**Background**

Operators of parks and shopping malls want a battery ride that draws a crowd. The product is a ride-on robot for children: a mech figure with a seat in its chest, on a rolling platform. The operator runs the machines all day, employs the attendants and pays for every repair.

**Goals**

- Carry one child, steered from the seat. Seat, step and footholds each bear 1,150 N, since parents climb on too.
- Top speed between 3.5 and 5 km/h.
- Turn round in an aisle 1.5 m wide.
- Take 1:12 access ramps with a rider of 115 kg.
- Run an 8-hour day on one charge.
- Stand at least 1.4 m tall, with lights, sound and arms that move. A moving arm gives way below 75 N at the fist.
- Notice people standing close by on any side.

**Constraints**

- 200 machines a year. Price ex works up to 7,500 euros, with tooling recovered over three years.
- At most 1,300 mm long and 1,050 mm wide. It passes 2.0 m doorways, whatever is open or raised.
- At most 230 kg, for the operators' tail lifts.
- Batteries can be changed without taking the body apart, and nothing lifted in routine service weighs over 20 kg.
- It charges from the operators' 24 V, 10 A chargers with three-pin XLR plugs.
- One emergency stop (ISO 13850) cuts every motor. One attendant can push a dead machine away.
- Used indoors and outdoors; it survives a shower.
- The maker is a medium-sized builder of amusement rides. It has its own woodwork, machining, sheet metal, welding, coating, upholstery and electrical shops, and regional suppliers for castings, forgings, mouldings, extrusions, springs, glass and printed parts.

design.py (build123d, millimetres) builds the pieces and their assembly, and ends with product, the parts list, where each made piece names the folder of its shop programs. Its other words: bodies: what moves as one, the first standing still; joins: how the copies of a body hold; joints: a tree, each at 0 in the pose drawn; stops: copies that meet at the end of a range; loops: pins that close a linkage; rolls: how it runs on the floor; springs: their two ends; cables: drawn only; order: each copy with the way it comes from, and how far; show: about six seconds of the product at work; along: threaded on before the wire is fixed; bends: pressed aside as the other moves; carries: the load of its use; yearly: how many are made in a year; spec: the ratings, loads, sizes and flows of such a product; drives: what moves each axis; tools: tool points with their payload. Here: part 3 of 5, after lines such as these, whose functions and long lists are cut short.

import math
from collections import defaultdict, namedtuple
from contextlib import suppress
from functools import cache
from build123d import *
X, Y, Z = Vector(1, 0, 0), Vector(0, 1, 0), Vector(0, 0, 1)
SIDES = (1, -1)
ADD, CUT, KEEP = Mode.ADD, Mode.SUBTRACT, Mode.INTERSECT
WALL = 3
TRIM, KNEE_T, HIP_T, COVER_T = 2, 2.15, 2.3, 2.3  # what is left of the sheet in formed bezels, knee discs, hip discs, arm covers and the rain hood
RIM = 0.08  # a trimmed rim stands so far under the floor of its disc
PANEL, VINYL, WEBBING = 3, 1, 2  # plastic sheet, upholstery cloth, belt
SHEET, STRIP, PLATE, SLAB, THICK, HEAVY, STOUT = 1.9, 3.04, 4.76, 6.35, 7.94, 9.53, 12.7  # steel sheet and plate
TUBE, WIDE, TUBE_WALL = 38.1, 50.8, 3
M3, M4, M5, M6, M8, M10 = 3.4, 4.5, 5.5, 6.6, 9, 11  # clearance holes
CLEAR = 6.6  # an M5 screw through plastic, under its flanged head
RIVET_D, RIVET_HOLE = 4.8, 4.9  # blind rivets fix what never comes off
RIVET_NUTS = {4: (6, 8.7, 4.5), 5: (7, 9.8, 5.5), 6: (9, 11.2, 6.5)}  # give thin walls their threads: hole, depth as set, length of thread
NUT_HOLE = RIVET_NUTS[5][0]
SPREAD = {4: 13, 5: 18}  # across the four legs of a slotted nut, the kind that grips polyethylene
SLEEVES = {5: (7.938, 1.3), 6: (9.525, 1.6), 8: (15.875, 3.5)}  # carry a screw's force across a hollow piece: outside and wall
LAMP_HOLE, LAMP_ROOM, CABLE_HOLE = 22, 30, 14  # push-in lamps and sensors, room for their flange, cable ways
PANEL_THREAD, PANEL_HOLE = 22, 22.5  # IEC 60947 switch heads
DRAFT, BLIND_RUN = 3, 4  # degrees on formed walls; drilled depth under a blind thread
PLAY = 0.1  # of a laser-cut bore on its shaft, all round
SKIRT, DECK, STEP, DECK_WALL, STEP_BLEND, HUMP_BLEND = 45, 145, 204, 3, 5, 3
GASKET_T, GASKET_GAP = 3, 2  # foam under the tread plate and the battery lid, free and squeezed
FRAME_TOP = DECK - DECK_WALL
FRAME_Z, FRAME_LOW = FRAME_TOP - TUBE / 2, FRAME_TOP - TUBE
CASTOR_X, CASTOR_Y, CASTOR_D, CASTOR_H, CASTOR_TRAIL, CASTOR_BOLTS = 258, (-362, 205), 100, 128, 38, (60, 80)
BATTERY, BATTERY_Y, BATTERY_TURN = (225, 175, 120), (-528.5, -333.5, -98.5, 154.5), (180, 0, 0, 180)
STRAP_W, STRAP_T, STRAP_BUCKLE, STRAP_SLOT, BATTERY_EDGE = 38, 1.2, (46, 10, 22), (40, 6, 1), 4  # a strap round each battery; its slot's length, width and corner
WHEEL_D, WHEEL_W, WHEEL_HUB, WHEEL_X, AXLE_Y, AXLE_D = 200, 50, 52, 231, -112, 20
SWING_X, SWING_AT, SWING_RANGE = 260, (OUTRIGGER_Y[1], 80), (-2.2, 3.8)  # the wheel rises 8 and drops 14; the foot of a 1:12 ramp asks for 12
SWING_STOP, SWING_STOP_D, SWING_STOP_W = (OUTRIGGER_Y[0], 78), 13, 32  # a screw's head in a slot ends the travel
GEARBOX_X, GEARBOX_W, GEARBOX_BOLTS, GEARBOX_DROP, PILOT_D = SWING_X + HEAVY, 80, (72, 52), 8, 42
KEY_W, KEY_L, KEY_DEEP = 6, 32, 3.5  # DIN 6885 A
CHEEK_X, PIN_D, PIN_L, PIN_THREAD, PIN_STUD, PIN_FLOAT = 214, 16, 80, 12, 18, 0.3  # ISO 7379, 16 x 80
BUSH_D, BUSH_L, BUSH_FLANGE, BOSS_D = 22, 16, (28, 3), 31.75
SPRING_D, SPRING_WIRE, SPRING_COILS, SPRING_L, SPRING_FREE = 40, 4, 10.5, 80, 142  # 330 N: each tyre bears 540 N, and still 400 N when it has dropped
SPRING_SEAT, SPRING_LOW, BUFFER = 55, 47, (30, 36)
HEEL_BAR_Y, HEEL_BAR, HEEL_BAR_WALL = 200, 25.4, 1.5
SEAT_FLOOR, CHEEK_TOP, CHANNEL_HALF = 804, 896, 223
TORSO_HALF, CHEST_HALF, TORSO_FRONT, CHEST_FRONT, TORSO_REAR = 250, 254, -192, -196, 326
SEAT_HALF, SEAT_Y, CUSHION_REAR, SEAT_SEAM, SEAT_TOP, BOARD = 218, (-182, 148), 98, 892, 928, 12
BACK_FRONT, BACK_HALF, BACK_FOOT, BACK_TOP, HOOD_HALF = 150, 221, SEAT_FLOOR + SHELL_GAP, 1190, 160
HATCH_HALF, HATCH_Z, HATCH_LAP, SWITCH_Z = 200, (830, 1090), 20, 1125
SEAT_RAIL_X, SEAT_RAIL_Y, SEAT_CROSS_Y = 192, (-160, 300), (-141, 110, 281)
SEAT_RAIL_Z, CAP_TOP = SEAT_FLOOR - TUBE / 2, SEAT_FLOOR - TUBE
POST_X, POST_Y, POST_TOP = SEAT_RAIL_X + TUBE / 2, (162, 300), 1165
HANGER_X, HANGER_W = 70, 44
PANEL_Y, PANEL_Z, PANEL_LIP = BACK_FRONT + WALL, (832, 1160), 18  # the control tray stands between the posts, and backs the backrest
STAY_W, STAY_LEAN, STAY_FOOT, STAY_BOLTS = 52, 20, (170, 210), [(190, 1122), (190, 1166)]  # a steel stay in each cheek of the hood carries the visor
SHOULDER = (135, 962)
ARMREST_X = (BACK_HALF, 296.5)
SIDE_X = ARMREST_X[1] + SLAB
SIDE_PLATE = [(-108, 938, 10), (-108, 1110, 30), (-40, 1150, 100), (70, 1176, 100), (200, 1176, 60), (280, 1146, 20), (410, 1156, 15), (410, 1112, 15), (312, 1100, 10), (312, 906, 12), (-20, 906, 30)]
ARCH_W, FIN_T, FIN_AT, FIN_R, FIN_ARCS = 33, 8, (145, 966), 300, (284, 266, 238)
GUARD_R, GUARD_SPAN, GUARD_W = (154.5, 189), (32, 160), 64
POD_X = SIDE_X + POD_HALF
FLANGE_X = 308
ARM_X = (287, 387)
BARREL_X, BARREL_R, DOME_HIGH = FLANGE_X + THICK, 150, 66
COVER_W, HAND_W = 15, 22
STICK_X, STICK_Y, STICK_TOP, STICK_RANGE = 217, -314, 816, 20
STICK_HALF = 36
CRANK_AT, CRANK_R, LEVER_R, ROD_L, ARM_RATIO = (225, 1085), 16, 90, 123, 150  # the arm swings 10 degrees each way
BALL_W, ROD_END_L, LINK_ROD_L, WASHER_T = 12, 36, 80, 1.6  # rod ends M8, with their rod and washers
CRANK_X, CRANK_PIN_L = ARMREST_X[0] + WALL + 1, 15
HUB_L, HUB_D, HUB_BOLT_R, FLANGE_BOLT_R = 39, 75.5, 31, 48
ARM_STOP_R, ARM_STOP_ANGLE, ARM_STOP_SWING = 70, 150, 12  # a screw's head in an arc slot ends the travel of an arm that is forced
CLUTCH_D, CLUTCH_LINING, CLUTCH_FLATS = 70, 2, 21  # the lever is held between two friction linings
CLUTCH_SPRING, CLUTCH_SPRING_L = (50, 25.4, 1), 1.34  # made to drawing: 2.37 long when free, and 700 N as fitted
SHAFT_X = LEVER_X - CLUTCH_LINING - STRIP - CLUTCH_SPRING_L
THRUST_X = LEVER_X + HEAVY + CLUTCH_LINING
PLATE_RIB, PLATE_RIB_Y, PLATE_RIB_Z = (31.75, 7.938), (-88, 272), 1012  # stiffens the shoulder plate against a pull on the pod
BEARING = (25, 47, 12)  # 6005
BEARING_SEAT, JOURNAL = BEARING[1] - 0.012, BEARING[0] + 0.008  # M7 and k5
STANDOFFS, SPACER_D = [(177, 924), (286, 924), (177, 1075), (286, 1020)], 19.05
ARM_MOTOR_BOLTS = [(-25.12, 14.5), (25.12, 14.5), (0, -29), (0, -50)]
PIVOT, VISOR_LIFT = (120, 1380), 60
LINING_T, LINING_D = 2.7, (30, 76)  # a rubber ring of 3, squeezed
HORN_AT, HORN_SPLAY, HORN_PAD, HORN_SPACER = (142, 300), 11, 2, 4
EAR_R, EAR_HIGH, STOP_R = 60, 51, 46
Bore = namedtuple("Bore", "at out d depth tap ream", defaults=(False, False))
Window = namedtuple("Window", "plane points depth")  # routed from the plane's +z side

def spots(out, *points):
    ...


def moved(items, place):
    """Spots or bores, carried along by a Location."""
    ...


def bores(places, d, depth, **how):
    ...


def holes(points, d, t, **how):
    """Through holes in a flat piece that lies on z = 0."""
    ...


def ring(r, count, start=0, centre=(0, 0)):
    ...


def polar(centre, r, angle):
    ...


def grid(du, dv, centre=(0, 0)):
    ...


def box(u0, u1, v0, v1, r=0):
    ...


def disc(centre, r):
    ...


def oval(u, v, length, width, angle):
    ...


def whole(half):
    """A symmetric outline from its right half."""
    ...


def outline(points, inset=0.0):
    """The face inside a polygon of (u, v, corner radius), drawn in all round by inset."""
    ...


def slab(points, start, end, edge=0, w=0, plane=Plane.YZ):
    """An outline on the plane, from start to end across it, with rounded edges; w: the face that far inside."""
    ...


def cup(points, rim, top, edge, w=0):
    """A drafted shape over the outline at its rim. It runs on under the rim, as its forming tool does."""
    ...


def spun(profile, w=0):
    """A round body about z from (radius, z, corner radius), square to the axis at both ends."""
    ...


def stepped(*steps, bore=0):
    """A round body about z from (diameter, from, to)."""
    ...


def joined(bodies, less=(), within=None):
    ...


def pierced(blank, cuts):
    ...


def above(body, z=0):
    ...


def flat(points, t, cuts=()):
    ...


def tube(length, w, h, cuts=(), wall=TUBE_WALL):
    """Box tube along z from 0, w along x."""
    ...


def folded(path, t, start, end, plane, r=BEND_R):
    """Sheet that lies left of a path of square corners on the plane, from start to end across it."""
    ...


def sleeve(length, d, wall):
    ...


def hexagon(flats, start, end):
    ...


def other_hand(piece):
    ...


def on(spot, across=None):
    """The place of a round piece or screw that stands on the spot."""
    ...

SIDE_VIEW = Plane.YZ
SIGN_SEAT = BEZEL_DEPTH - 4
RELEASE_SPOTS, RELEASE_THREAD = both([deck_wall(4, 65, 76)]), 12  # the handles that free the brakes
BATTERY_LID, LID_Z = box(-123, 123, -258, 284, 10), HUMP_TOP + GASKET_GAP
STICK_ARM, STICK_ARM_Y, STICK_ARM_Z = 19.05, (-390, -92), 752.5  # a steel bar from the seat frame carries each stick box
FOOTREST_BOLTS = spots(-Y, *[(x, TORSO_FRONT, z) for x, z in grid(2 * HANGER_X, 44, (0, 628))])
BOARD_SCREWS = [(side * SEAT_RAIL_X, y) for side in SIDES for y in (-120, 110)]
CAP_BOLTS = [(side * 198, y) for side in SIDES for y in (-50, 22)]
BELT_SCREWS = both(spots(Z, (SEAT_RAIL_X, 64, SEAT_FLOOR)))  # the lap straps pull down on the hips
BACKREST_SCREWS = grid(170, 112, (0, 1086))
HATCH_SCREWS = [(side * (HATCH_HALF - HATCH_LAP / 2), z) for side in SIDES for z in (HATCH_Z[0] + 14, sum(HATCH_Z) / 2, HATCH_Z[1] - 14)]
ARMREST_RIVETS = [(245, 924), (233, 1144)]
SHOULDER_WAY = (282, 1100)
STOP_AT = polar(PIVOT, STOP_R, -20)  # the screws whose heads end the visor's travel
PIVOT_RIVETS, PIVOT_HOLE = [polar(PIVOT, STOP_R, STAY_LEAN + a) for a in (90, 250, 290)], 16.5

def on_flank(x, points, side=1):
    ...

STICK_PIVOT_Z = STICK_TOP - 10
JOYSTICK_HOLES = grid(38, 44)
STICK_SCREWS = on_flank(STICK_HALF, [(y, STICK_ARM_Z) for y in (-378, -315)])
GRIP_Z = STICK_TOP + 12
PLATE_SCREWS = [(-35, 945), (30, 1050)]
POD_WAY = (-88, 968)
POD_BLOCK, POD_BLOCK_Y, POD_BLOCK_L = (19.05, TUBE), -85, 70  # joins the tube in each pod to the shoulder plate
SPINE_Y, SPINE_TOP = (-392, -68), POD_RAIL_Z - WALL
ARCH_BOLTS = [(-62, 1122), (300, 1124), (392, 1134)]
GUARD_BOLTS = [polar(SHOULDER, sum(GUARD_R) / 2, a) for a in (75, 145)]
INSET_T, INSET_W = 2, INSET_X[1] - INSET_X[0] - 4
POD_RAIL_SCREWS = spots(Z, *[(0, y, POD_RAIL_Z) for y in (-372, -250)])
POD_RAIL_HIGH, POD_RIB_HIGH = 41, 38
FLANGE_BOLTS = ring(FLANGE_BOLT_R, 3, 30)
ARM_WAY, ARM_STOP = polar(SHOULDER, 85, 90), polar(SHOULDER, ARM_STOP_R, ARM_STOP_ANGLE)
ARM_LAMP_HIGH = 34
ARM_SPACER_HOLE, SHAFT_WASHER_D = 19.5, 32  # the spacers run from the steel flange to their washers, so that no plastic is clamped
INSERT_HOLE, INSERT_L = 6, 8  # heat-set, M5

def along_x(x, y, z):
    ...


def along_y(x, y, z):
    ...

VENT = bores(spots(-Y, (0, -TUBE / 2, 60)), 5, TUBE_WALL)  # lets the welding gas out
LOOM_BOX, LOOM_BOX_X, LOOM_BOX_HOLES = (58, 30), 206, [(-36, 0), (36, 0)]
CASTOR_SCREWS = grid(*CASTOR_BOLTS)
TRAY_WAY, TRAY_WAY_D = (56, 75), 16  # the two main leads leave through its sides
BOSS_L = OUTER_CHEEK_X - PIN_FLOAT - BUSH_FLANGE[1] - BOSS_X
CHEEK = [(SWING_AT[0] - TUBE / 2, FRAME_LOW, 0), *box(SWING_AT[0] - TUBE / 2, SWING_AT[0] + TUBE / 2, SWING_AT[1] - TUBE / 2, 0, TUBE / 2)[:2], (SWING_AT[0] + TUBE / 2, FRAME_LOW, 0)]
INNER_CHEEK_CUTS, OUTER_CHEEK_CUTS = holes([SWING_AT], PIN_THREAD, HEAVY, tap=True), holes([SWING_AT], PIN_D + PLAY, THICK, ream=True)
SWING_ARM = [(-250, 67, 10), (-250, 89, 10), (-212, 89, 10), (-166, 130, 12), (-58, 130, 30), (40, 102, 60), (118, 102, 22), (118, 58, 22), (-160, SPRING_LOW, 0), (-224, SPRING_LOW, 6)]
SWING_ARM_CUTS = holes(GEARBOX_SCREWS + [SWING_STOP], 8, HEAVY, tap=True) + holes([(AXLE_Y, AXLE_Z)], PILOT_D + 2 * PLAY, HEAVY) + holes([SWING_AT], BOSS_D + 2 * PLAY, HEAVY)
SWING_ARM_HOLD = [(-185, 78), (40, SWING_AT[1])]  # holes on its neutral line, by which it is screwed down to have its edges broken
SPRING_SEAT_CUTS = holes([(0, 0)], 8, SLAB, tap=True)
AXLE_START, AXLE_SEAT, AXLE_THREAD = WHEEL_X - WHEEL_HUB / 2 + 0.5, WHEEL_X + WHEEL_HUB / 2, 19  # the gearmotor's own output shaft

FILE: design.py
def make_inner_cheek():
    return flat(CHEEK, HEAVY, INNER_CHEEK_CUTS)


def make_outer_cheek():
    return flat(CHEEK, THICK, OUTER_CHEEK_CUTS)


def make_swing_arm():
    return flat(SWING_ARM, HEAVY, SWING_ARM_CUTS + holes(SWING_ARM_HOLD, M8, HEAVY))


def make_swing_boss():
    with BuildPart() as boss:
        add(stepped((BOSS_D, 0, BOSS_L), bore=BUSH_D))
        chamfer(boss.edges().filter_by(GeomType.CIRCLE).filter_by(lambda edge: edge.radius < BOSS_D / 2 - 1), 0.5)
    return boss.part


def make_swing_stop():
    start = math.degrees(math.atan2(SWING_STOP[1] - SWING_AT[1], SWING_STOP[0] - SWING_AT[0]))
    y0, y1 = (SWING_STOP[0] - side * SWING_STOP_W / 2 for side in SIDES)
    with BuildPart() as plate:
        with BuildSketch():
            add(outline([(y0, FRAME_LOW, 0), (y0, SKIRT, 12), (y1, SKIRT, 12), (y1, FRAME_LOW, 0)]))
            SlotArc(Edge.make_circle(math.dist(SWING_STOP, SWING_AT), Plane((*SWING_AT, 0)), start + SWING_RANGE[0] + 0.06, start + SWING_RANGE[1] - 0.06), SWING_STOP_D + 1, mode=CUT)
        extrude(amount=SLAB)
    return plate.part


def make_spring_seat():
    """One is welded to the swing arm; the other, turned round, to the outrigger, where its short side lets the arm pass."""
    return flat(box(-SPRING_SEAT / 2, SPRING_SEAT / 2 - 3, -SPRING_SEAT / 2, SPRING_SEAT / 2, 4), SLAB, SPRING_SEAT_CUTS)


def make_drive_spring():
    return sleeve(SPRING_L, SPRING_D, SPRING_WIRE)


def make_buffer():
    """One in each end of the spring keeps it on its seat; they meet just before the upper stop."""
    return stepped((BUFFER[0], 0, BUFFER[1]), (8, -6, 0))


def make_swing_bush():
    return stepped((BUSH_D, BUSH_FLANGE[1] - BUSH_L, 0), (BUSH_FLANGE[0], 0, BUSH_FLANGE[1]), bore=PIN_D)


def make_swing_pin():
    return joined([stepped((PIN_THREAD, -PIN_L - PIN_STUD, 0), (PIN_D - 0.04, -PIN_L, 0), (24, 0, 11))], [hexagon(8, 5, 12)])


def make_shaft_washer():
    return flat(disc((0, 0), SHAFT_WASHER_D / 2), STRIP, holes([(0, 0)], M8, STRIP))


KEY_AT = Plane((AXLE_D / 2 - KEY_DEEP, 0, WHEEL_X), Z, X).location


def make_key():
    return slab(oval(0, 0, KEY_L, KEY_W, 0), 0, KEY_W, plane=Plane.XY)


def keyed(hub):
    """With a 20 H7 bore and its DIN 6885 keyway."""
    return joined([hub], [stepped((AXLE_D, -100, 100)), slab(box(0, AXLE_D / 2 + 2.8, -KEY_W / 2, KEY_W / 2), -100, 100, plane=Plane.XY)])


def make_drive_wheel():
    return keyed(joined([stepped((44, -WHEEL_HUB / 2, WHEEL_HUB / 2), (150, -3, 3)), stepped((152, -WHEEL_W / 2, WHEEL_W / 2), bore=148)]))


def make_tyre():
    return joined([slab(disc((0, 0), WHEEL_D / 2), -WHEEL_W / 2, WHEEL_W / 2, 10, plane=Plane.XY)], [stepped((152, -WHEEL_W, WHEEL_W))])


MOTOR_END = 176


def make_gearmotor():
    """Drawn about its output, with x along it; the motor, its brake and the brake's release lever point to the rear."""
    gearbox = slab(box(-48, 48, -44, 30, 12), -GEARBOX_W / 2, GEARBOX_W / 2, 2)
    pilots = along_x(0, 0, 0) * stepped((PILOT_D, -GEARBOX_W / 2 - 3, GEARBOX_W / 2 + 3))
    motor = along_y(0, 0, -GEARBOX_DROP) * stepped((54, 46, 54), (76, 54, 150), (70, 150, MOTOR_END))
    release = slab(box(MOTOR_END - 1, MOTOR_END + 5, -GEARBOX_DROP - 6, -GEARBOX_DROP + 6, 2), -30, 30)
    room = along_x(0, 0, 0) * stepped((25.1, -50, 50), (50.1, -10.05, 10.05))
    return pierced(joined([gearbox, pilots, motor, release], [room]), bores(on_flank(GEARBOX_W / 2, grid(*GEARBOX_BOLTS, (0, -GEARBOX_DROP))), M8, GEARBOX_W))


def make_gearmotor_output():
    """It runs in the gearbox's two ball bearings, and carries the wheel against its shoulder."""
    middle = GEARBOX_X + GEARBOX_W / 2
    shaft = stepped((AXLE_D - 0.02, AXLE_START, AXLE_SEAT), (25, AXLE_SEAT, GEARBOX_X + GEARBOX_W), (50, middle - 10, middle + 10))
    return joined([shaft], [KEY_AT * make_key(), stepped((8, 0, AXLE_START + AXLE_THREAD))])


CASTOR_AXLE = (0, CASTOR_TRAIL, CASTOR_D / 2 - CASTOR_H)


def make_castor_plate():
    plate = Pos(0, 0, -3) * flat(box(-42.5, 42.5, -50, 50, 7), 3, holes(CASTOR_SCREWS, M8, 3))
    return joined([plate, stepped((52, -7.5, -3), (12, -15.7, -3), (18, -18.5, -15.7))])


def make_castor_fork():
    with BuildPart() as fork:
        with BuildSketch(SIDE_VIEW):
            with Locations(CASTOR_AXLE[1:]):
                Circle(13)
            with Locations((0, -18)):
                Rectangle(64, 10)
            make_hull()
        extrude(amount=24.5, both=True)
        add(slab(box(-100, 100, -200, -15.5), -22, 22), mode=CUT)
        add(stepped((64, -13, -7.6)))
        add(stepped((12.2, -30, 0)), mode=CUT)
        add(along_x(*CASTOR_AXLE) * stepped((10, -30, 30), (17, -31, -24.5), (17, 24.5, 31)))
    return fork.part


def make_castor_wheel():
    tread = slab(disc((0, 0), CASTOR_D / 2), -16, 16, 5, plane=Plane.XY)
    wheel = joined([tread, stepped((22, -21.8, 21.8))], [stepped((10.2, -30, 30)), *[stepped((70, side * 7, side * 20), bore=22) for side in SIDES]])
    return joined([along_x(*CASTOR_AXLE) * wheel])


# ================================================================ seat frame
SEAT_RAIL_L, SEAT_CROSS_L, TOP_TUBE_L = SEAT_RAIL_Y[1] - SEAT_RAIL_Y[0], 2 * SEAT_RAIL_X - TUBE, 2 * (POST_X - THICK)
CAP_SPOTS, BOARD_NUTS = (spots(Z, *[(x, y, SEAT_FLOOR) for x, y in points]) for points in (CAP_BOLTS, BOARD_SCREWS))
SEAT_RAIL_CUTS = moved(bores(CAP_SPOTS[:2], M8, TUBE) + bores(CAP_SPOTS[:2], 16.5, TUBE_WALL) + bores(BOARD_NUTS[:2], NUT_HOLE, TUBE_WALL) + bores(BELT_SCREWS[:1], RIVET_NUTS[6][0], TUBE_WALL),
                       Plane((SEAT_RAIL_X, SEAT_RAIL_Y[0], SEAT_RAIL_Z), X, Y).location.inverse())
ARM_MOTOR_SCREWS = [(CRANK_AT[0] + u, CRANK_AT[1] + v) for u, v in ARM_MOTOR_BOLTS]
POST_CUTS = holes(STANDOFFS, 8, THICK, tap=True) + holes(ARM_MOTOR_SCREWS, M5, THICK) + holes([CRANK_AT], 30.5, THICK) + holes([SHOULDER_WAY], 20, THICK) + holes(ARMREST_RIVETS, 9, THICK)
HANGER_CUTS = holes([(0, s.at.Z) for s in FOOTREST_BOLTS[:2]], 8, STOUT, tap=True)


def make_seat_rail_left():
    return tube(SEAT_RAIL_L, TUBE, TUBE, SEAT_RAIL_CUTS)


def make_seat_rail_right():
    return other_hand(make_seat_rail_left())


def make_seat_cross_tube():
    return tube(SEAT_CROSS_L, TUBE, TUBE, VENT)


def make_top_tube():
    return tube(TOP_TUBE_L, TUBE, TUBE)


def make_post():
    return flat([(POST_Y[0], SEAT_FLOOR, 0), (POST_Y[1], SEAT_FLOOR, 0), (POST_Y[1], POST_TOP + 4, 40), (POST_Y[0], POST_TOP + 4, 40)], THICK, POST_CUTS)


def make_hanger():
    return flat(whole([(HANGER_W / 2, 590, 10), (HANGER_W / 2, SEAT_FLOOR - 8, 2)]), STOUT, HANGER_CUTS)


TOP_TUBE_Y, STAY_LOW = sum(POST_Y) / 2, STAY_BOLTS[0][1] - 14
STAY_LUG_CUTS = holes(STAY_BOLTS, 8, THICK, tap=True)


def make_stay_lug():
    return flat([(STAY_FOOT[0], STAY_LOW, 10), (TOP_TUBE_Y - TUBE / 2, STAY_LOW, 4), (TOP_TUBE_Y - TUBE / 2, STAY_BOLTS[1][1] + 12, 4), (STAY_FOOT[0], STAY_BOLTS[1][1] + 12, 10)], THICK, STAY_LUG_CUTS)


def make_hood_stay():
    """It slides up into the hood along its own length. The slots in its foot take up the mouldings' scatter."""
    along = lambda across, z: (PIVOT[0] + across / math.cos(math.radians(STAY_LEAN)) + (PIVOT[1] - z) * math.tan(math.radians(STAY_LEAN)), z)
    head = [(*polar(polar(PIVOT, STOP_R + 12, 90 + STAY_LEAN), side * STAY_W / 2, STAY_LEAN), 22) for side in SIDES]
    points = [(STAY_FOOT[0], STAY_LOW, 10), (STAY_FOOT[1], STAY_LOW, 10), (STAY_FOOT[1], BACK_TOP + 4, 4), (*along(STAY_W / 2, BACK_TOP + 24), 20), *head,
              (*along(-STAY_W / 2, BACK_TOP + 20), 10), (STAY_FOOT[0], BACK_TOP + 2, 4)]
    slots = [Window(Plane.XY.offset(PLATE), oval(y, z, M8 + 6, M8, 90), PLATE + 1) for y, z in STAY_BOLTS]
    return flat(points, PLATE, holes(PIVOT_RIVETS, RIVET_HOLE, PLATE) + holes([PIVOT], PIVOT_HOLE, PLATE) + slots)


# The controls are laid out as seen through the hatch: u runs along -x, v up.
STANDOFF_H, STANDOFF_D = 8, 4.2  # self-clinching, M3
CONTROLS = Plane((0, PANEL_Y + STANDOFF_H, 0), -X, Y).location
BOARD_AT, BOARD_SIZE, BOARD_T = (76, 945), (200, 140), 1.6
BOARD_HOLES = [(k * (BOARD_SIZE[0] / 2 - 5), side * (BOARD_SIZE[1] / 2 - 4)) for k in (-1, 0, 1) for side in SIDES]
PLUG_V, PLUG_HIGH = 54, 11
PLUGS = {**{name: (u, -PLUG_V) for name, u in {  # latching Mini-Fit, Micro-Fit, VH and XA headers, one for each lead
    "supply": -84, "base left": -62, "wheel left": -38, "stick left": -17, "belt": 0, "belly": 12, "stick right": 29, "wheel right": 50, "base right": 74}.items()},
    **{name: (u, PLUG_V) for name, u in {
        "coil": -85, "driver": -73, "horn left": -61, "dome left": -51, "pod left": -41, "arm left": -26, "arm supply": -11, "arm right": 4,
        "stop": 19, "charge": 31, "sound": 45, "pod right": 61, "dome right": 71, "horn right": 81}.items()}}
DRIVER_AT, DRIVER_HOLES = (-82, 965), grid(76, 100)
CONTACTOR_AT, CONTACTOR_HOLES, FUSES_AT, FUSES_HOLES = (-80, 878), [(-40, 0), (40, 0)], (-155, 930), [(0, -50), (0, 50)]
UNITS = {"Control board": (BOARD_AT, BOARD_HOLES, BOARD_T), "Motor driver": (DRIVER_AT, DRIVER_HOLES, 2),
         "Contactor": (CONTACTOR_AT, CONTACTOR_HOLES, 2), "Fuse block": (FUSES_AT, FUSES_HOLES, 2)}  # place, screws, thickness under them
PANEL_STANDOFFS = [(-u - du, v + dv) for (u, v), pattern, _ in UNITS.values() for du, dv in pattern]
PANEL_NUTS = spots(-Y, *[(x, PANEL_Y, z) for x, z in BACKREST_SCREWS])
PANEL_HALF = POST_X - THICK


def make_control_tray():
    section = [(-PANEL_HALF, PANEL_Y + PANEL_LIP), (-PANEL_HALF, PANEL_Y), (PANEL_HALF, PANEL_Y), (PANEL_HALF, PANEL_Y + PANEL_LIP)]
    cuts = bores(spots(-Y, *[(x, PANEL_Y, z) for x, z in PANEL_STANDOFFS]), STANDOFF_D, SHEET) + bores(PANEL_NUTS, NUT_HOLE, SHEET)
    return pierced(folded(section, SHEET, *PANEL_Z, Plane.XY), cuts)


def make_control_board():
    return flat(box(-BOARD_SIZE[0] / 2, BOARD_SIZE[0] / 2, -BOARD_SIZE[1] / 2, BOARD_SIZE[1] / 2), BOARD_T, holes(BOARD_HOLES, 3.2, BOARD_T))


STICK_BOLTS = [(y, STICK_ARM_Z) for y in (-148, -104)]
STICK_LUG_X = STICK_X - STICK_ARM / 2 - THICK
STICK_LUG_CUTS = holes(STICK_BOLTS, M8, THICK)
STICK_ARM_L = STICK_ARM_Y[1] - STICK_ARM_Y[0]
STICK_ARM_CUTS = [Bore(Vector(STICK_ARM / 2, 0, y - STICK_ARM_Y[0]), X, d, STICK_ARM, True) for d, places in ((8, [y for y, _ in STICK_BOLTS]), (5, [s.at.Y for s in STICK_SCREWS])) for y in places]


def make_stick_lug():
    return flat([(SEAT_RAIL_Y[0], CAP_TOP, 0), (SEAT_RAIL_Y[0], 739, 6), (-90, 739, 6), (-90, CAP_TOP, 0)], THICK, STICK_LUG_CUTS)


def make_stick_arm():
    return pierced(slab(box(-STICK_ARM / 2, STICK_ARM / 2, -STICK_ARM / 2, STICK_ARM / 2), 0, STICK_ARM_L, plane=Plane.XY), STICK_ARM_CUTS)


# ================================================================ spacers and sleeves: length, outside and wall
SPACER, HANGER_Y = (SPACER_D, 5), SEAT_CROSS_Y[0] - TUBE / 2 - STOUT

TUBES = {
    "Footrest spacer": (HANGER_Y - TORSO_FRONT, *SPACER), "Stand-off": (ARMREST_X[1] - POST_X, *SPACER),
    "Arm spacer": (ARM_X[1] + WALL - BARREL_X, *SPACER), "Lever collar": (ARMREST_X[1] - HUB_L - THRUST_X - PLATE, 31.75, 3),
    "Lid sleeve": (LID_Z + PANEL - FRAME_TOP, *SLEEVES[5]),
    "Rail sleeve": (TUBE - TUBE_WALL, *SLEEVES[8]), "Arch sleeve": (2 * ARCH_W + FIN_T, *SLEEVES[6]), "Guard sleeve": (GUARD_W, *SLEEVES[6]),
    "Sign sleeve": (SIGN_SEAT + PANEL, *SLEEVES[5]), "Heel sleeve": (HEEL_BAR, *SLEEVES[5]), "Stick sleeve": (STICK_HALF - STICK_ARM / 2, *SLEEVES[5]),
    "Pod sleeve": (POD_RAIL_HIGH + WALL, *SLEEVES[5]), "Rib sleeve": (POD_RIB_HIGH, *SLEEVES[5]),
    "Hand sleeve": (HAND_W, *SLEEVES[5]), "Cover sleeve": (COVER_W, *SLEEVES[5]), "Lamp sleeve": (ARM_LAMP_HIGH, *SLEEVES[5])}


def make_sawn_tube(name):
    return sleeve(*TUBES[name])


# ================================================================ arm drives: z runs outward along each shaft
HUB_SCREWS = ring(HUB_BOLT_R, 4, 45)
HUB_BORE, HUB_THREAD, COLLAR_D, ARM_STOP_D = 41, 14, 31, 13
CRANK_WAY = 56  # lets the key to the crank pin; a bung then keeps out fingers and rain
ARM_SLOT = oval(*ARM_WAY, 48, 16, 0)
SIDE_PLATE_CUTS = [*holes(STANDOFFS, M8, SLAB), *holes([(SHOULDER[0] + u, SHOULDER[1] + v) for u, v in HUB_SCREWS], M6, SLAB), *holes([SHOULDER], HUB_BORE, SLAB),
                   *holes([CRANK_AT], CRANK_WAY, SLAB), *holes(PLATE_SCREWS, CLEAR, SLAB), *holes([POD_WAY], CABLE_HOLE, SLAB),
                   *holes(ARCH_BOLTS + GUARD_BOLTS, 6, SLAB, tap=True), Window(Plane.XY.offset(SLAB), ARM_SLOT, SLAB + 1)]
HUB_CUTS = bores(spots(Z, *[(u, v, HUB_L) for u, v in HUB_SCREWS]), 6, HUB_THREAD, tap=True)
SPINE_X, SPINE_L = SIDE_X + POD_BLOCK[0] + TUBE / 2, SPINE_Y[1] - SPINE_Y[0]
SPINE_CUTS = bores(spots(Y, *[(POD_X - SPINE_X, TUBE / 2, SPINE_Y[1] - s.at.Y) for s in POD_RAIL_SCREWS]), NUT_HOLE, TUBE_WALL)


def make_shoulder_plate():
    with BuildPart() as plate:
        add(flat(SIDE_PLATE, SLAB, SIDE_PLATE_CUTS))
        with BuildSketch():
            SlotArc(Edge.make_circle(ARM_STOP_R, Plane((*SHOULDER, 0)), ARM_STOP_ANGLE - ARM_STOP_SWING, ARM_STOP_ANGLE + ARM_STOP_SWING), ARM_STOP_D + 1)
        extrude(amount=SLAB, mode=CUT)
    return plate.part


def make_shoulder_rib():
    return slab(box(-PLATE_RIB[0] / 2, PLATE_RIB[0] / 2, -PLATE_RIB[1] / 2, PLATE_RIB[1] / 2), 0, PLATE_RIB_Y[1] - PLATE_RIB_Y[0], plane=Plane.XY)


def make_pod_block():
    return slab(box(-POD_BLOCK[0] / 2, POD_BLOCK[0] / 2, -POD_BLOCK[1] / 2, POD_BLOCK[1] / 2), 0, POD_BLOCK_L, plane=Plane.XY)


def make_pod_tube_left():
    return tube(SPINE_L, TUBE, TUBE, SPINE_CUTS)


def make_pod_tube_right():
    return other_hand(make_pod_tube_left())


def make_shoulder_hub():
    with BuildPart() as hub:
        add(stepped((HUB_D, 0, HUB_L), bore=HUB_BORE))
        add(stepped((BEARING_SEAT, 0, BEARING[2]), (BEARING_SEAT, HUB_L - BEARING[2], HUB_L)), mode=CUT)
        ends = hub.edges().filter_by(GeomType.CIRCLE).group_by(Axis.Z)
        chamfer(ends[0] + ends[-1], 0.5)
        with Locations(*[(u, v, HUB_L) for u, v in HUB_SCREWS]):
            Hole(3, HUB_THREAD)
            Hole(2.5, HUB_THREAD + BLIND_RUN)
    return hub.part


SHAFT_FLATS, SHAFT_SEAT, SHAFT_COLLAR, SHAFT_L = (x - SHAFT_X for x in (THRUST_X + PLATE, ARMREST_X[1], FLANGE_X, BARREL_X))
SHAFT_THREAD = 16
MOTOR_SHAFT, MOTOR_FLAT = 10, 3.8


def beyond_flats(across, start, end):
    return [slab(box(-20, 20, *sorted((side * across / 2, side * 20))), start, end, plane=Plane.XY) for side in SIDES]


def make_arm_shaft():
    with BuildPart() as shaft:
        add(stepped((JOURNAL, 0, SHAFT_L), (COLLAR_D, SHAFT_SEAT, SHAFT_COLLAR)))
        ends = shaft.edges().filter_by(GeomType.CIRCLE).group_by(Axis.Z)
        chamfer(ends[0] + ends[-1], 0.5)
        add(beyond_flats(CLUTCH_FLATS, -1, SHAFT_FLATS), mode=CUT)
        add(stepped((6, 0, SHAFT_THREAD), (5, 0, SHAFT_THREAD + BLIND_RUN)), mode=CUT)
    return shaft.part


ARM_FLANGE_CUTS = holes(FLANGE_BOLTS + [polar((0, 0), ARM_STOP_R, ARM_STOP_ANGLE)], 8, THICK, tap=True) + holes([(0, 0)], BEARING[0] + 2 * PLAY, THICK)


def make_arm_flange():
    lobes = [(*polar((0, 0), ARM_STOP_R + 30, ARM_STOP_ANGLE), 13), *[(*polar((0, 0), FLANGE_BOLT_R + 30, ARM_STOP_ANGLE + turn), 15) for turn in (120, 240)]]
    return flat(lobes, THICK, ARM_FLANGE_CUTS)


LEVER_NECK, CRANK_BOSS, LINK_END = 14, 13, 11
LEVER_CUTS = holes([(LEVER_R, 0)], 8, HEAVY, tap=True) + holes([(0, 0)], BEARING[0] + 2 * PLAY, HEAVY)
CRANK_CUTS = holes([(CRANK_R, 0)], 8, HEAVY, tap=True) + bores(spots(-X, (-CRANK_BOSS, 0, HEAVY / 2)), 5, CRANK_BOSS - MOTOR_FLAT, tap=True)


def make_arm_lever():
    half = [(0, LEVER_NECK + 2, 0), (LEVER_R + LINK_END, LINK_END, 10)]
    return pierced(joined([flat(disc((0, 0), CLUTCH_D / 2), HEAVY), flat(half + [(u, -v, r) for u, v, r in reversed(half)], HEAVY)]), LEVER_CUTS)


def clutch_plate(t):
    """It turns with the shaft, on its two flats."""
    bore = joined([stepped((BEARING[0] + 2 * PLAY, -1, t + 1))], beyond_flats(CLUTCH_FLATS + 2 * PLAY, -2, t + 2))
    return joined([flat(disc((0, 0), CLUTCH_D / 2), t)], [bore])


def make_pressure_plate():
    return clutch_plate(STRIP)


def make_thrust_plate():
    return clutch_plate(PLATE)


def make_clutch_lining():
    return stepped((CLUTCH_D, 0, CLUTCH_LINING), bore=BEARING[0] + 0.5)


def make_clutch_spring():
    """Drawn as fitted: the washer on the shaft's end sets its length, and its force hardly changes as the linings wear."""
    outside, bore, t = CLUTCH_SPRING
    with BuildPart() as spring:
        with BuildSketch(Plane.XZ):
            add(outline([(bore / 2, 0, 0), (outside / 2, CLUTCH_SPRING_L - t, 0), (outside / 2, CLUTCH_SPRING_L, 0), (bore / 2, t, 0)]))
        revolve(axis=Axis.Z)
    return spring.part


def make_crank_pin():
    return joined([hexagon(13, 0, CRANK_PIN_L), stepped((8, -9, 0))], [stepped((8, CRANK_PIN_L - 10, CRANK_PIN_L))])


def make_crank():
    """Its bore is D-shaped; the set screw bears on the flat, which looks along -x."""
    half = [(-CRANK_BOSS, CRANK_BOSS, 8), (CRANK_R + LINK_END, LINK_END, 10)]
    bore = joined([stepped((MOTOR_SHAFT + 2 * PLAY, -1, HEAVY + 1))], [slab(box(-30, -MOTOR_FLAT - PLAY, -30, 30), -2, 20, plane=Plane.XY)])
    return pierced(joined([flat(half + [(u, -v, r) for u, v, r in reversed(half)], HEAVY)], [bore]), CRANK_CUTS)


def make_bearing_outer():
    return joined([stepped((BEARING[1], 0, BEARING[2]), bore=32.1)], [stepped((36.1, 3.95, 8.05))])


def make_bearing_inner():
    return stepped((32, 0, BEARING[2]), (36, 4, 8), bore=BEARING[0])


def make_arm_motor():
    """Its face is at z = 0; the motor lies 29 under the shaft."""
    gearbox = slab(box(-33, 33, -58.6, 21.4, 6), -60, 0, plane=Plane.XY)
    case = joined([gearbox, stepped((30, 0, 2)), Pos(0, -29) * stepped((60, -166, -60), (34, -178.5, -166))], [stepped((10.06, -20, 3), (20.1, -16.05, -9.95))])
    return pierced(case, bores(spots(Z, *ARM_MOTOR_BOLTS), 5, 10))


def make_arm_motor_shaft():
    return joined([stepped((MOTOR_SHAFT, -19, 30), (20, -16, -10))], [slab(box(-10, -MOTOR_FLAT, -10, 10), 16, 31, plane=Plane.XY)])


def make_rod_end():
    """The ball's bore is z, and the shank points along x."""
    shank = along_x(0, 0, 0) * joined([stepped((12.5, 9, ROD_END_L)), hexagon(14, ROD_END_L - 5, ROD_END_L)], [stepped((8, ROD_END_L - 16, ROD_END_L))])
    return joined([stepped((22, -4.5, 4.5)), shank], [Solid.make_sphere(7.97)])


def make_rod_end_ball():
    return joined([Solid.make_sphere(7.94)], [stepped((8, -10, 10))], stepped((30, -BALL_W / 2, BALL_W / 2)))


# ================================================================ visor pivot
PIVOT_D, PIVOT_THREAD = 15.875, 14  # bright bar, which ties the two pivot plates together
PIVOT_SHOULDER, PIVOT_STUD, PIVOT_WASHER = 20, 13, 2  # ISO 7379, 10 x 20
DISC_SPRING, DISC_COUNT = (20, 10.2, 0.8), 9  # DIN 2093 B 20 in series: 12.15 long when free, and 620 N as fitted
STACK_L = PIVOT_SHOULDER - LINING_T - STRIP - WALL - PIVOT_WASHER
PIVOT_PLATE_CUTS = holes([PIVOT], 8.2, PLATE) + holes(PIVOT_RIVETS, RIVET_HOLE, PLATE) + holes([STOP_AT], 5, PLATE, tap=True)


def make_pivot_shaft():
    with BuildPart() as shaft:
        add(stepped((PIVOT_D, -HOOD_HALF, HOOD_HALF)))
        chamfer(shaft.edges().filter_by(GeomType.CIRCLE), 0.5)
        for side in SIDES:
            add(stepped((8, side * (HOOD_HALF - PIVOT_THREAD), side * HOOD_HALF), (6.8, side * (HOOD_HALF - PIVOT_THREAD - BLIND_RUN), side * HOOD_HALF)), mode=CUT)
    return shaft.part


def make_pivot_plate():
    return flat(disc(PIVOT, STOP_R + 10), PLATE, PIVOT_PLATE_CUTS)


def make_friction_washer():
    """Both together hold 11 N m or more; the visor's weight asks for 3.5."""
    return flat(disc((0, 0), LINING_D[1] / 2), PANEL, holes([(0, 0)], LINING_D[0], PANEL))


def make_shoulder_screw():
    return joined([stepped((8, -PIVOT_SHOULDER - PIVOT_STUD, 0), (9.97, -PIVOT_SHOULDER, 0), (16, 0, 7))], [hexagon(5, 3.5, 8)])


def make_disc_springs():
    outside, bore, t = DISC_SPRING
    pitch = STACK_L / DISC_COUNT
    cone = [(bore / 2, 0), (outside / 2, pitch - t), (outside / 2, pitch + 0.01), (bore / 2, t + 0.01)]
    with BuildPart() as stack:
        for k in range(DISC_COUNT):
            with BuildSketch(Plane.XZ):
                add(outline([(r if k % 2 else (outside + bore) / 2 - r, z + k * pitch, 0) for r, z in cone]))
            revolve(axis=Axis.Z)
    return stack.part


# ================================================================ rear hatch
SPEAKERS_AT, SPEAKER_HOLES = [(side * 92, 940) for side in SIDES], grid(63, 63)
SOUND_AT, SOUND_HOLES = (0, 930), [(0, -36), (0, 36)]
HATCH_FITTINGS = [(x + u, z + v) for x, z in SPEAKERS_AT for u, v in SPEAKER_HOLES] + [(SOUND_AT[0] + u, SOUND_AT[1] + v) for u, v in SOUND_HOLES]
GRILLE = [at for centre in SPEAKERS_AT for at in [centre, *ring(13, 6, 0, centre), *ring(26, 12, 0, centre)]]
HATCH_VENTS = [Window(Plane.XY.offset(PANEL), oval(u, v, 90, 5, 0), PANEL + 1) for u in (-105, 0, 105) for v in (1030, 1042, 1054)]  # let the motor driver's warmth out
RAIN_HOOD, RAIN_FLANGE, RAIN_LOW, RAIN_HIGH = box(-155, 155, 860, 1062, 12), box(-177, 177, 860, 1072, 8), 896, 25  # cut open at its foot
RAIN_SCREWS = [(side * 166, z) for side in SIDES for z in (915, 1040)]
HATCH_CUTS = holes(HATCH_SCREWS, CLEAR, PANEL) + holes(HATCH_FITTINGS, M3, PANEL) + holes(GRILLE, 6, PANEL) + holes(RAIN_SCREWS, NUT_HOLE, PANEL) + HATCH_VENTS


def make_hatch():
    return flat(box(-HATCH_HALF, HATCH_HALF, *HATCH_Z, 14), PANEL, HATCH_CUTS)


@cache
def rain_hood_skin(w):
    return cup(RAIN_HOOD, 0, RAIN_HIGH, 8, w)


def make_rain_hood():
    """Keeps a shower off the hatch's vents and speaker holes."""
    flange = flat(RAIN_FLANGE, COVER_T, holes(RAIN_SCREWS, CLEAR, COVER_T))
    return joined([above(rain_hood_skin(0)), flange], [rain_hood_skin(COVER_T), slab(box(-200, 200, 800, RAIN_LOW), -20, 60, plane=Plane.XY)])


# ================================================================ bought electrics and fasteners
TERMINAL_X, TERMINAL_Z, TERMINAL_D, TERMINAL_HIGH = 85, 106, 16, 4
BOOT_D, BOOT_L, FUSE_L = 20, 16, 26


def make_battery():
    """Lying on its side, terminals toward +y."""
    case = slab(box(-BATTERY[0] / 2, BATTERY[0] / 2, -BATTERY[1] / 2, BATTERY[1] / 2, 5), 0, BATTERY[2], BATTERY_EDGE, plane=Plane.XY)
    posts = [along_y(side * TERMINAL_X, BATTERY[1] / 2, TERMINAL_Z) for side in SIDES]
    return joined([case, *[at * stepped((TERMINAL_D, -1, TERMINAL_HIGH)) for at in posts]], [at * stepped((6, TERMINAL_HIGH - 10, TERMINAL_HIGH)) for at in posts])


def make_battery_strap():
    """Drawn tight round a battery and the tray's floor, with its buckle between the terminals"""
    half, top, (wide, thick, high) = BATTERY[1] / 2, BATTERY[2], STRAP_BUCKLE
    girth = whole([(half, -SHEET, STRAP_SLOT[1] / 2), (half, top, BATTERY_EDGE)])
    with BuildPart() as webbing:
        with BuildSketch(SIDE_VIEW):
            add(outline(girth, -STRAP_T))
            add(outline(girth), mode=CUT)
        extrude(amount=STRAP_W / 2, both=True)
        add(slab(box(half, half + thick, top - high, top, 2), -wide / 2, wide / 2))
    return webbing.part


def make_terminal_fuse():
    """Bolted straight onto a plus post, in its boot, so that no lead is unfused."""
    return joined([slab(box(-BOOT_D / 2, BOOT_D / 2, -BOOT_D / 2, BOOT_D / 2, 3), 0, FUSE_L, 2, plane=Plane.XY), stepped((6, -8, 0))])


def make_terminal_boot():
    """The bolt of a minus post, in its boot."""
    return joined([spun([(BOOT_D / 2, 0, 0), (BOOT_D / 2, BOOT_L, 4)]), stepped((6, -8, 0))])


def lugged(size, high, pattern, hole=M3):
    """A cased unit on a base of 2 with screw holes."""
    reach = [max(abs(p[k]) for p in pattern) + 5 for k in (0, 1)]
    half = [max(r, s / 2) for r, s in zip(reach, size)]
    base = flat(box(-half[0], half[0], -half[1], half[1], 3), 2, holes(pattern, hole, 2))
    return joined([base, slab(box(-size[0] / 2, size[0] / 2, -size[1] / 2, size[1] / 2, 4), 0, high, plane=Plane.XY)])


def make_motor_driver():
    return joined([lugged((86, 88), 30, DRIVER_HOLES)], [slab(box(-26, 50, 20, 40), x - 2, x + 2) for x in range(-32, 33, 8)])


def make_contactor():
    return joined([lugged((62, 40), 34, CONTACTOR_HOLES), *[Pos(x, 0) * stepped((10, 30, 42)) for x in (-16, 16)]])


def make_fuse_block():
    return lugged((40, 86), 30, FUSES_HOLES)


def make_loom_box():
    return lugged(LOOM_BOX, 20, LOOM_BOX_HOLES, M5)


def make_sound_module():
    return lugged((70, 58), 20, SOUND_HOLES)


def make_speaker():
    frame = flat(box(-39, 39, -39, 39, 8), 2, holes(SPEAKER_HOLES, 4, 2))
    return joined([frame, Solid.make_cone(36, 20, 18), stepped((50, 18, 34))], [Solid.make_cone(33, 10, 12)])


def taper(d0, d1, z0, z1):
    return Pos(0, 0, z0) * Solid.make_cone(d0 / 2, d1 / 2, z1 - z0)


def barbed(length, grip=WALL):
    """The stem of a fitting that snaps into a 22 hole."""
    return joined([stepped((LAMP_HOLE - 0.2, -length, 0)), taper(LAMP_HOLE - 0.4, LAMP_HOLE + 0.8, -grip - 3.4, -grip - 0.4)])


def lamp(d, high, grip=WALL):
    return joined([barbed(12, grip), spun([(d / 2, 0, 0), (d / 2 - 0.5, high, min(high * 0.7, d / 3))])])


def make_sonar():
    return lamp(36, 10)


def make_belly_lamp():
    return lamp(42, 9)


def make_pod_lamp():
    return lamp(42, 21, WALL + TRIM + RIM)


def make_muzzle_lamp():
    return lamp(36, 15, WALL + TRIM + RIM)


def make_fire_button():
    return lamp(40, 12)


def make_pod_cap():
    return joined([barbed(8), spun([(16, 0, 0), (16, 12, 3)])])


def make_stick_lamp():
    return joined([barbed(12), slab(oval(0, 0, 66, 36, 90), 0, 9, 4, plane=Plane.XY)])


def make_led_module():
    """Its lens is pushed into a 22 hole, and shines toward -z."""
    return joined([barbed(7), stepped((28, 0, 2), (10, 2, 4))])


def make_lens_led():
    """Bonded behind the deck's wall, its lens flush with the outside."""
    return stepped((LAMP_HOLE - 0.2, -DECK_WALL, 0), (28, 0, 2), (10, 2, 4))


def make_stop_button():
    return joined([stepped((PANEL_THREAD, -13, 0), (29.5, 0, 11), (22, 11, 20)), spun([(20, 20, 1), (20, 39, 9)])])


def make_key_switch():
    return joined([stepped((PANEL_THREAD, -13, 0), (30, 0, 9)), slab(box(-10, 10, 8, 42, 5), -1.2, 1.2)])


def make_charge_socket():
    """Its sprung cap is shut."""
    return joined([stepped((PANEL_THREAD, -16, 0), (29, 0, 4), (26, 4, 8)), slab(box(12, 20, 0, 8, 2), -6, 6)])


def make_isolator():
    return joined([stepped((PANEL_THREAD, -13, 0), (34, 0, 8), (14, 8, 22)), slab(box(-24, 24, 20, 36, 6), -4, 4)])


def make_isolator_contacts():
    return make_stop_contacts()


def make_release_handle():
    """Pulled and twisted, it holds its brake off."""
    return joined([stepped((RELEASE_THREAD, -20, 0), (20, 0, 4), (8, 4, 24)), slab(disc((0, 28), 7), -26, 26, 4)])


def make_handle_nut():
    return joined([hexagon(17, 0, 4)], [stepped((RELEASE_THREAD, -1, 5))])


CONTACTS_L = 44


def make_stop_contacts():
    """Their collar screws on behind the panel."""
    return joined([stepped((29, 0, 14)), slab(box(-15, 15, -14, 14, 2), 14, CONTACTS_L, plane=Plane.XY)], [stepped((PANEL_THREAD, -1, 14))])


def make_key_contacts():
    return make_stop_contacts()


def make_socket_nut():
    return joined([hexagon(27, 0, 4)], [stepped((PANEL_THREAD, -1, 5))])


def stick_bar(angle):
    return Rot(angle, 0, 0) * slab(box(-4, 4, -4, 40), -4.1, 4.1)


def make_joystick():
    """Drawn about its pivot; the slot in its top ends the lever's travel."""
    top = STICK_TOP - STICK_PIVOT_Z
    flange = Pos(0, 0, top) * flat(box(-25, 25, -28, 28, 5), 3, holes(JOYSTICK_HOLES, M4, 3))
    slot = [stick_bar(a) for a in (-STICK_RANGE, -7, 7, STICK_RANGE)]
    return joined([flange, stepped((40, -32, top))], [*slot, along_x(0, 0, 0) * stepped((12.1, -12.05, 12.05))])


STICK_STUD = GRIP_Z - STICK_PIVOT_Z


def make_joystick_lever():
    return joined([along_x(0, 0, 0) * stepped((12, -12, 12)), stepped((8, 0, STICK_STUD + 14), (13, STICK_STUD - 3, STICK_STUD))])


BELT_X, BUCKLE_AT, LAP_W, SHOULDER_W = SEAT_HALF + 1.5, (70, 1075), 38, 25
LAP_STRAP = [(BELT_X, 16, SEAT_TOP, 90), (BELT_X, 44, 1000, 90), (BELT_X, *BUCKLE_AT, 90)]  # x, y, z and twist
SLACK_Y, SLACK_Z, SLACK_R = -130, (828, 872), 21  # the lap strap's spare length is tucked in beside the seat
SHOULDER_STRAP = [LAP_STRAP[-1], (205, 55, 1125, 60), (152, 36, 1180, 20), (135, 38, 1215, 10), (117, 48, 1265, 0), (115, 72, 1325, 0), (115, PIVOT[0] - 9.3, PIVOT[1], 0)]
SHOULDER_TAIL = [(x, y + WEBBING + 1, z, twist) for x, y, z, twist in SHOULDER_STRAP[3:-1]] + [(115, PIVOT[0] + 3, PIVOT[1] - 9, 0)]  # its spare length runs back to the adjuster


def strap(stations, width):
    with BuildPart() as webbing:
        for x, y, z, twist in stations:
            with BuildSketch(Plane.XY.offset(z)):
                with Locations(Location((x, y), twist)):
                    Rectangle(width, WEBBING)
        loft(ruled=True)
    return webbing.part


def lap_slack():
    """From the anchor to the top of the cushion. Its folds are drawn as flat bends"""
    anchor_y, rise_y, (low, high) = BELT_SCREWS[0].at.Y, LAP_STRAP[0][1], SLACK_Z
    with BuildPart() as webbing:
        with BuildLine(SIDE_VIEW.offset(BELT_X)):
            FilletPolyline((anchor_y, SEAT_FLOOR + WEBBING), (anchor_y, low), (SLACK_Y, low), (SLACK_Y, high), (rise_y, high), (rise_y, SEAT_TOP), radius=SLACK_R)
        with BuildSketch(Plane.XY.offset(SEAT_FLOOR + WEBBING)):
            with Locations((BELT_X, anchor_y)):
                Rectangle(WEBBING, LAP_W)
        sweep()
    return webbing.part


def belt():
    """Half of the four-point harness, hanging open: from its anchor on the seat rail, past the buckle and the adjuster, to a loop round the visor's shaft."""
    x, y, z = BELT_SCREWS[0].at
    anchor = Pos(0, 0, z) * flat(box(x - 14, BELT_X + WEBBING / 2, y - LAP_W / 2, y + LAP_W / 2), WEBBING, holes([(x, y)], M6, WEBBING))
    adjuster = Location(SHOULDER_STRAP[3][:3], SHOULDER_STRAP[3][3]) * Rot(0, -18, 0) * slab(box(-5, 5, -12, 12, 3), -17, 17, 2)
    loop = along_x(SHOULDER_STRAP[-1][0], *PIVOT) * stepped((PIVOT_HOLE + 2 * WEBBING + 1, -SHOULDER_W / 2 - 0.5, SHOULDER_W / 2 + 0.5), bore=PIVOT_HOLE)
    return [anchor, lap_slack(), strap(LAP_STRAP, LAP_W), strap(SHOULDER_STRAP, SHOULDER_W), adjuster, loop, strap(SHOULDER_TAIL, SHOULDER_W)]


def make_belt_buckle():
    """Its switch tells the board that the harness is shut."""
    return other_hand(joined([*belt(), slab(disc(BUCKLE_AT, 22), BELT_X - 14, BELT_X + 1.2, 4)]))


def make_belt_tongue():
    return joined([*belt(), slab(disc(BUCKLE_AT, 22), BELT_X - 2.5, BELT_X + 1.2)])


HEADS = {"FLANGED": (1.75, 0.55), "ISO7380": (1.75, 0.55), "ISO7045": (1.87, 0.8), "ISO4762": (1.65, 1), "ISO4017": (1.6, 0.65)}  # across and high, in diameters
FLANGES = {4: (9.4, 0.8), 5: (11.8, 1), 6: (13.6, 1.2)}  # ISO 7380-2


def screw_size(name):
    return [int(v) for v in name.split()[1].lstrip("M").split("x")]


@cache
def screw(name):
    kind, (d, length) = name.split()[0], screw_size(name)
    across, high = (d * k for k in HEADS[kind])
    if kind == "ISO4017":
        return joined([stepped((d, -length, 0)), hexagon(across, 0, high)])
    rim, rim_high = FLANGES[d] if kind == "FLANGED" else (across, high * (0.9 if kind == "ISO4762" else 0.35))
    crown = taper(across, across * (0.9 if kind == "ISO4762" else 0.62), rim_high, high)
    return joined([stepped((d, -length, 0), (rim, 0, rim_high)), crown], [hexagon(0.62 * d, high * 0.5, high + 1)])


def set_rivet(grip):
    return joined([stepped((10, 0, 0.7), (RIVET_D, -grip - RIVET_D, 0)), taper(10, 5, 0.7, 2), taper(RIVET_D, 7, -grip - 4, -grip - 0.3)], [stepped((2.9, 0.6, 3))])


def make_rivet():
    return set_rivet(2 * WALL)


def make_inset_rivet():
    return set_rivet(WALL + INSET_T)


def make_pivot_rivet():
    return set_rivet(WALL + 2 * PLATE)


def set_nut(d):
    """Its small head is drawn in flush, and its fold lies behind the wall."""
    hole, depth, threaded = RIVET_NUTS[d]
    return joined([stepped((hole, -depth, 0), (hole + 2.4, -WALL - 1.3, -WALL - 0.1))], [stepped((d, -depth, 0), (d + 0.8, threaded - depth, 0))])


def slotted_nut(d):
    """Its head is drawn in flush, and its four legs lie spread behind the wall."""
    legs = [Rot(0, 0, turn) * slab(box(-SPREAD[d] / 2, SPREAD[d] / 2, -0.4 * d, 0.4 * d, 1), -WALL - 1.4, -WALL - 0.05, plane=Plane.XY) for turn in (45, 135)]
    return joined([set_nut(d), joined(legs, [stepped((d + 1, -20, 0))])])


def make_small_slotted_nut():
    return slotted_nut(4)


def make_slotted_nut():
    return slotted_nut(5)


def make_insert():
    return stepped((INSERT_HOLE, -INSERT_L, 0), bore=5)


def make_rivet_nut():
    return set_nut(5)


def make_large_rivet_nut():
    return set_nut(6)


def make_horn_spacer():
    return stepped((8, 0, HORN_SPACER), bore=5.3)


def make_tread_spacer():
    return stepped((8, 0, DECK_WALL + GASKET_GAP), bore=5.3)


def edging(points, t):
    """Rubber round the edge of an opening in a sheet that lies on z = 0."""
    with BuildPart() as rubber:
        add(slab(points, 0, t, plane=Plane.XY))
        for z in (-1, t):
            with BuildSketch(Plane.XY.offset(z)):
                add(outline(points, -2))
            extrude(amount=1)
        with BuildSketch(Plane.XY.offset(-2)):
            add(outline(points, 1.5))
        extrude(amount=t + 4, mode=CUT)
    return rubber.part


def make_tray_grommet():
    return edging(disc(TRAY_WAY, TRAY_WAY_D / 2), SHEET)


def make_arm_edging():
    return edging(ARM_SLOT, SLAB)


def make_pod_grommet():
    return edging(disc(POD_WAY, CABLE_HOLE / 2), SLAB)


def make_post_grommet():
    return edging(disc(SHOULDER_WAY, 10), THICK)


def make_rail_grommet():
    return edging(disc((0, 0), LAMP_HOLE / 2), TUBE_WALL)


def make_crank_bung():
    return stepped((CRANK_WAY + 1.2, 0, SLAB))


def tube_plug(size, wall):
    """Its ribs are drawn as a plain stem"""
    return joined([slab(box(-half, half, -half, half, r), start, end, plane=Plane.XY) for half, r, start, end in ((size / 2, 1.5 * wall, 0, 2), (size / 2 - wall, wall / 2, -12, 0))])


def make_heel_plug():
    return tube_plug(HEEL_BAR, HEEL_BAR_WALL)


def make_pod_plug():
    return tube_plug(TUBE, TUBE_WALL)


def make_set_screw():
    return stepped((5, -10, 0))


def make_link_rod():
    return stepped((8, -LINK_ROD_L, 0))


def make_lock_nut():
    return joined([hexagon(13, 0, 4)], [stepped((8, -1, 5))])


def make_speaker_nut():
    return joined([hexagon(5.5, 0, 2.4), stepped((5.2, 0, 4))], [stepped((3, -1, 5))])


def make_washer():
    return stepped((16, 0, WASHER_T), bore=8.4)


def make_wide_washer():
    return stepped((24, 0, 2), bore=8.4)


def make_large_washer():
    return stepped((20, 0, 2), bore=10.5)


def make_standoff():
    return stepped((STANDOFF_D, 0, STANDOFF_H), bore=3)


# ================================================================ assembly, in the order of work
PLACES, BODIES, JOINS, SCREWS = defaultdict(list), defaultdict(list), [], {}
HERE = Location()
HAND = {1: "left", -1: "right"}


def place(name, places, body="base"):
    """Adds copies of a piece, and gives their names."""
    known = len(PLACES[name])
    PLACES[name] += places
    names = [f"{name}-{k + 1}" for k in range(known, len(PLACES[name]))]
    BODIES[body] += names
    return names


def last(name):
    return f"{name}-{len(PLACES[name])}"


def put(names, way, travel):
    return [{"put": names, "from": tuple(way), "travel": travel}]


def fit(name, places, way=Z, travel=60, body="base", join=None, to=()):
    """The step that brings copies in from one way; join fixes each of them to the copies in to."""
    names = place(name, places, body)
    JOINS.extend([copy, other, join] for copy in names for other in to)
    return put(names, way, travel)


def push(name, places, travel=40, body="base", join=None, to=()):
    """Steps that bring each copy in along its own z."""
    ways = defaultdict(list)
    for at in places:
        ways[tuple(round(v, 5) for v in Plane(at).z_dir)].append(at)
    return [step for way, same in ways.items() for step in fit(name, same, way, travel, body, join, to)]


def further(steps, then):
    """With more moves on the way out, for what lies in a corner."""
    return [{"put": s["put"], "path": [tuple(Vector(s["from"]) * s["travel"]), *then]} for s in steps] if then else steps


def screws(size, heads, body="base", then=()):
    """All have a locking patch on their thread."""
    SCREWS[name := f"Screw {size}"] = size
    return further(push(name, [on(s) for s in heads], screw_size(size)[1] + 1, body), then)


def snapped(name, seats, into, body="base"):
    return push(name, [on(s) for s in seats], 20, body, "snap", [into])
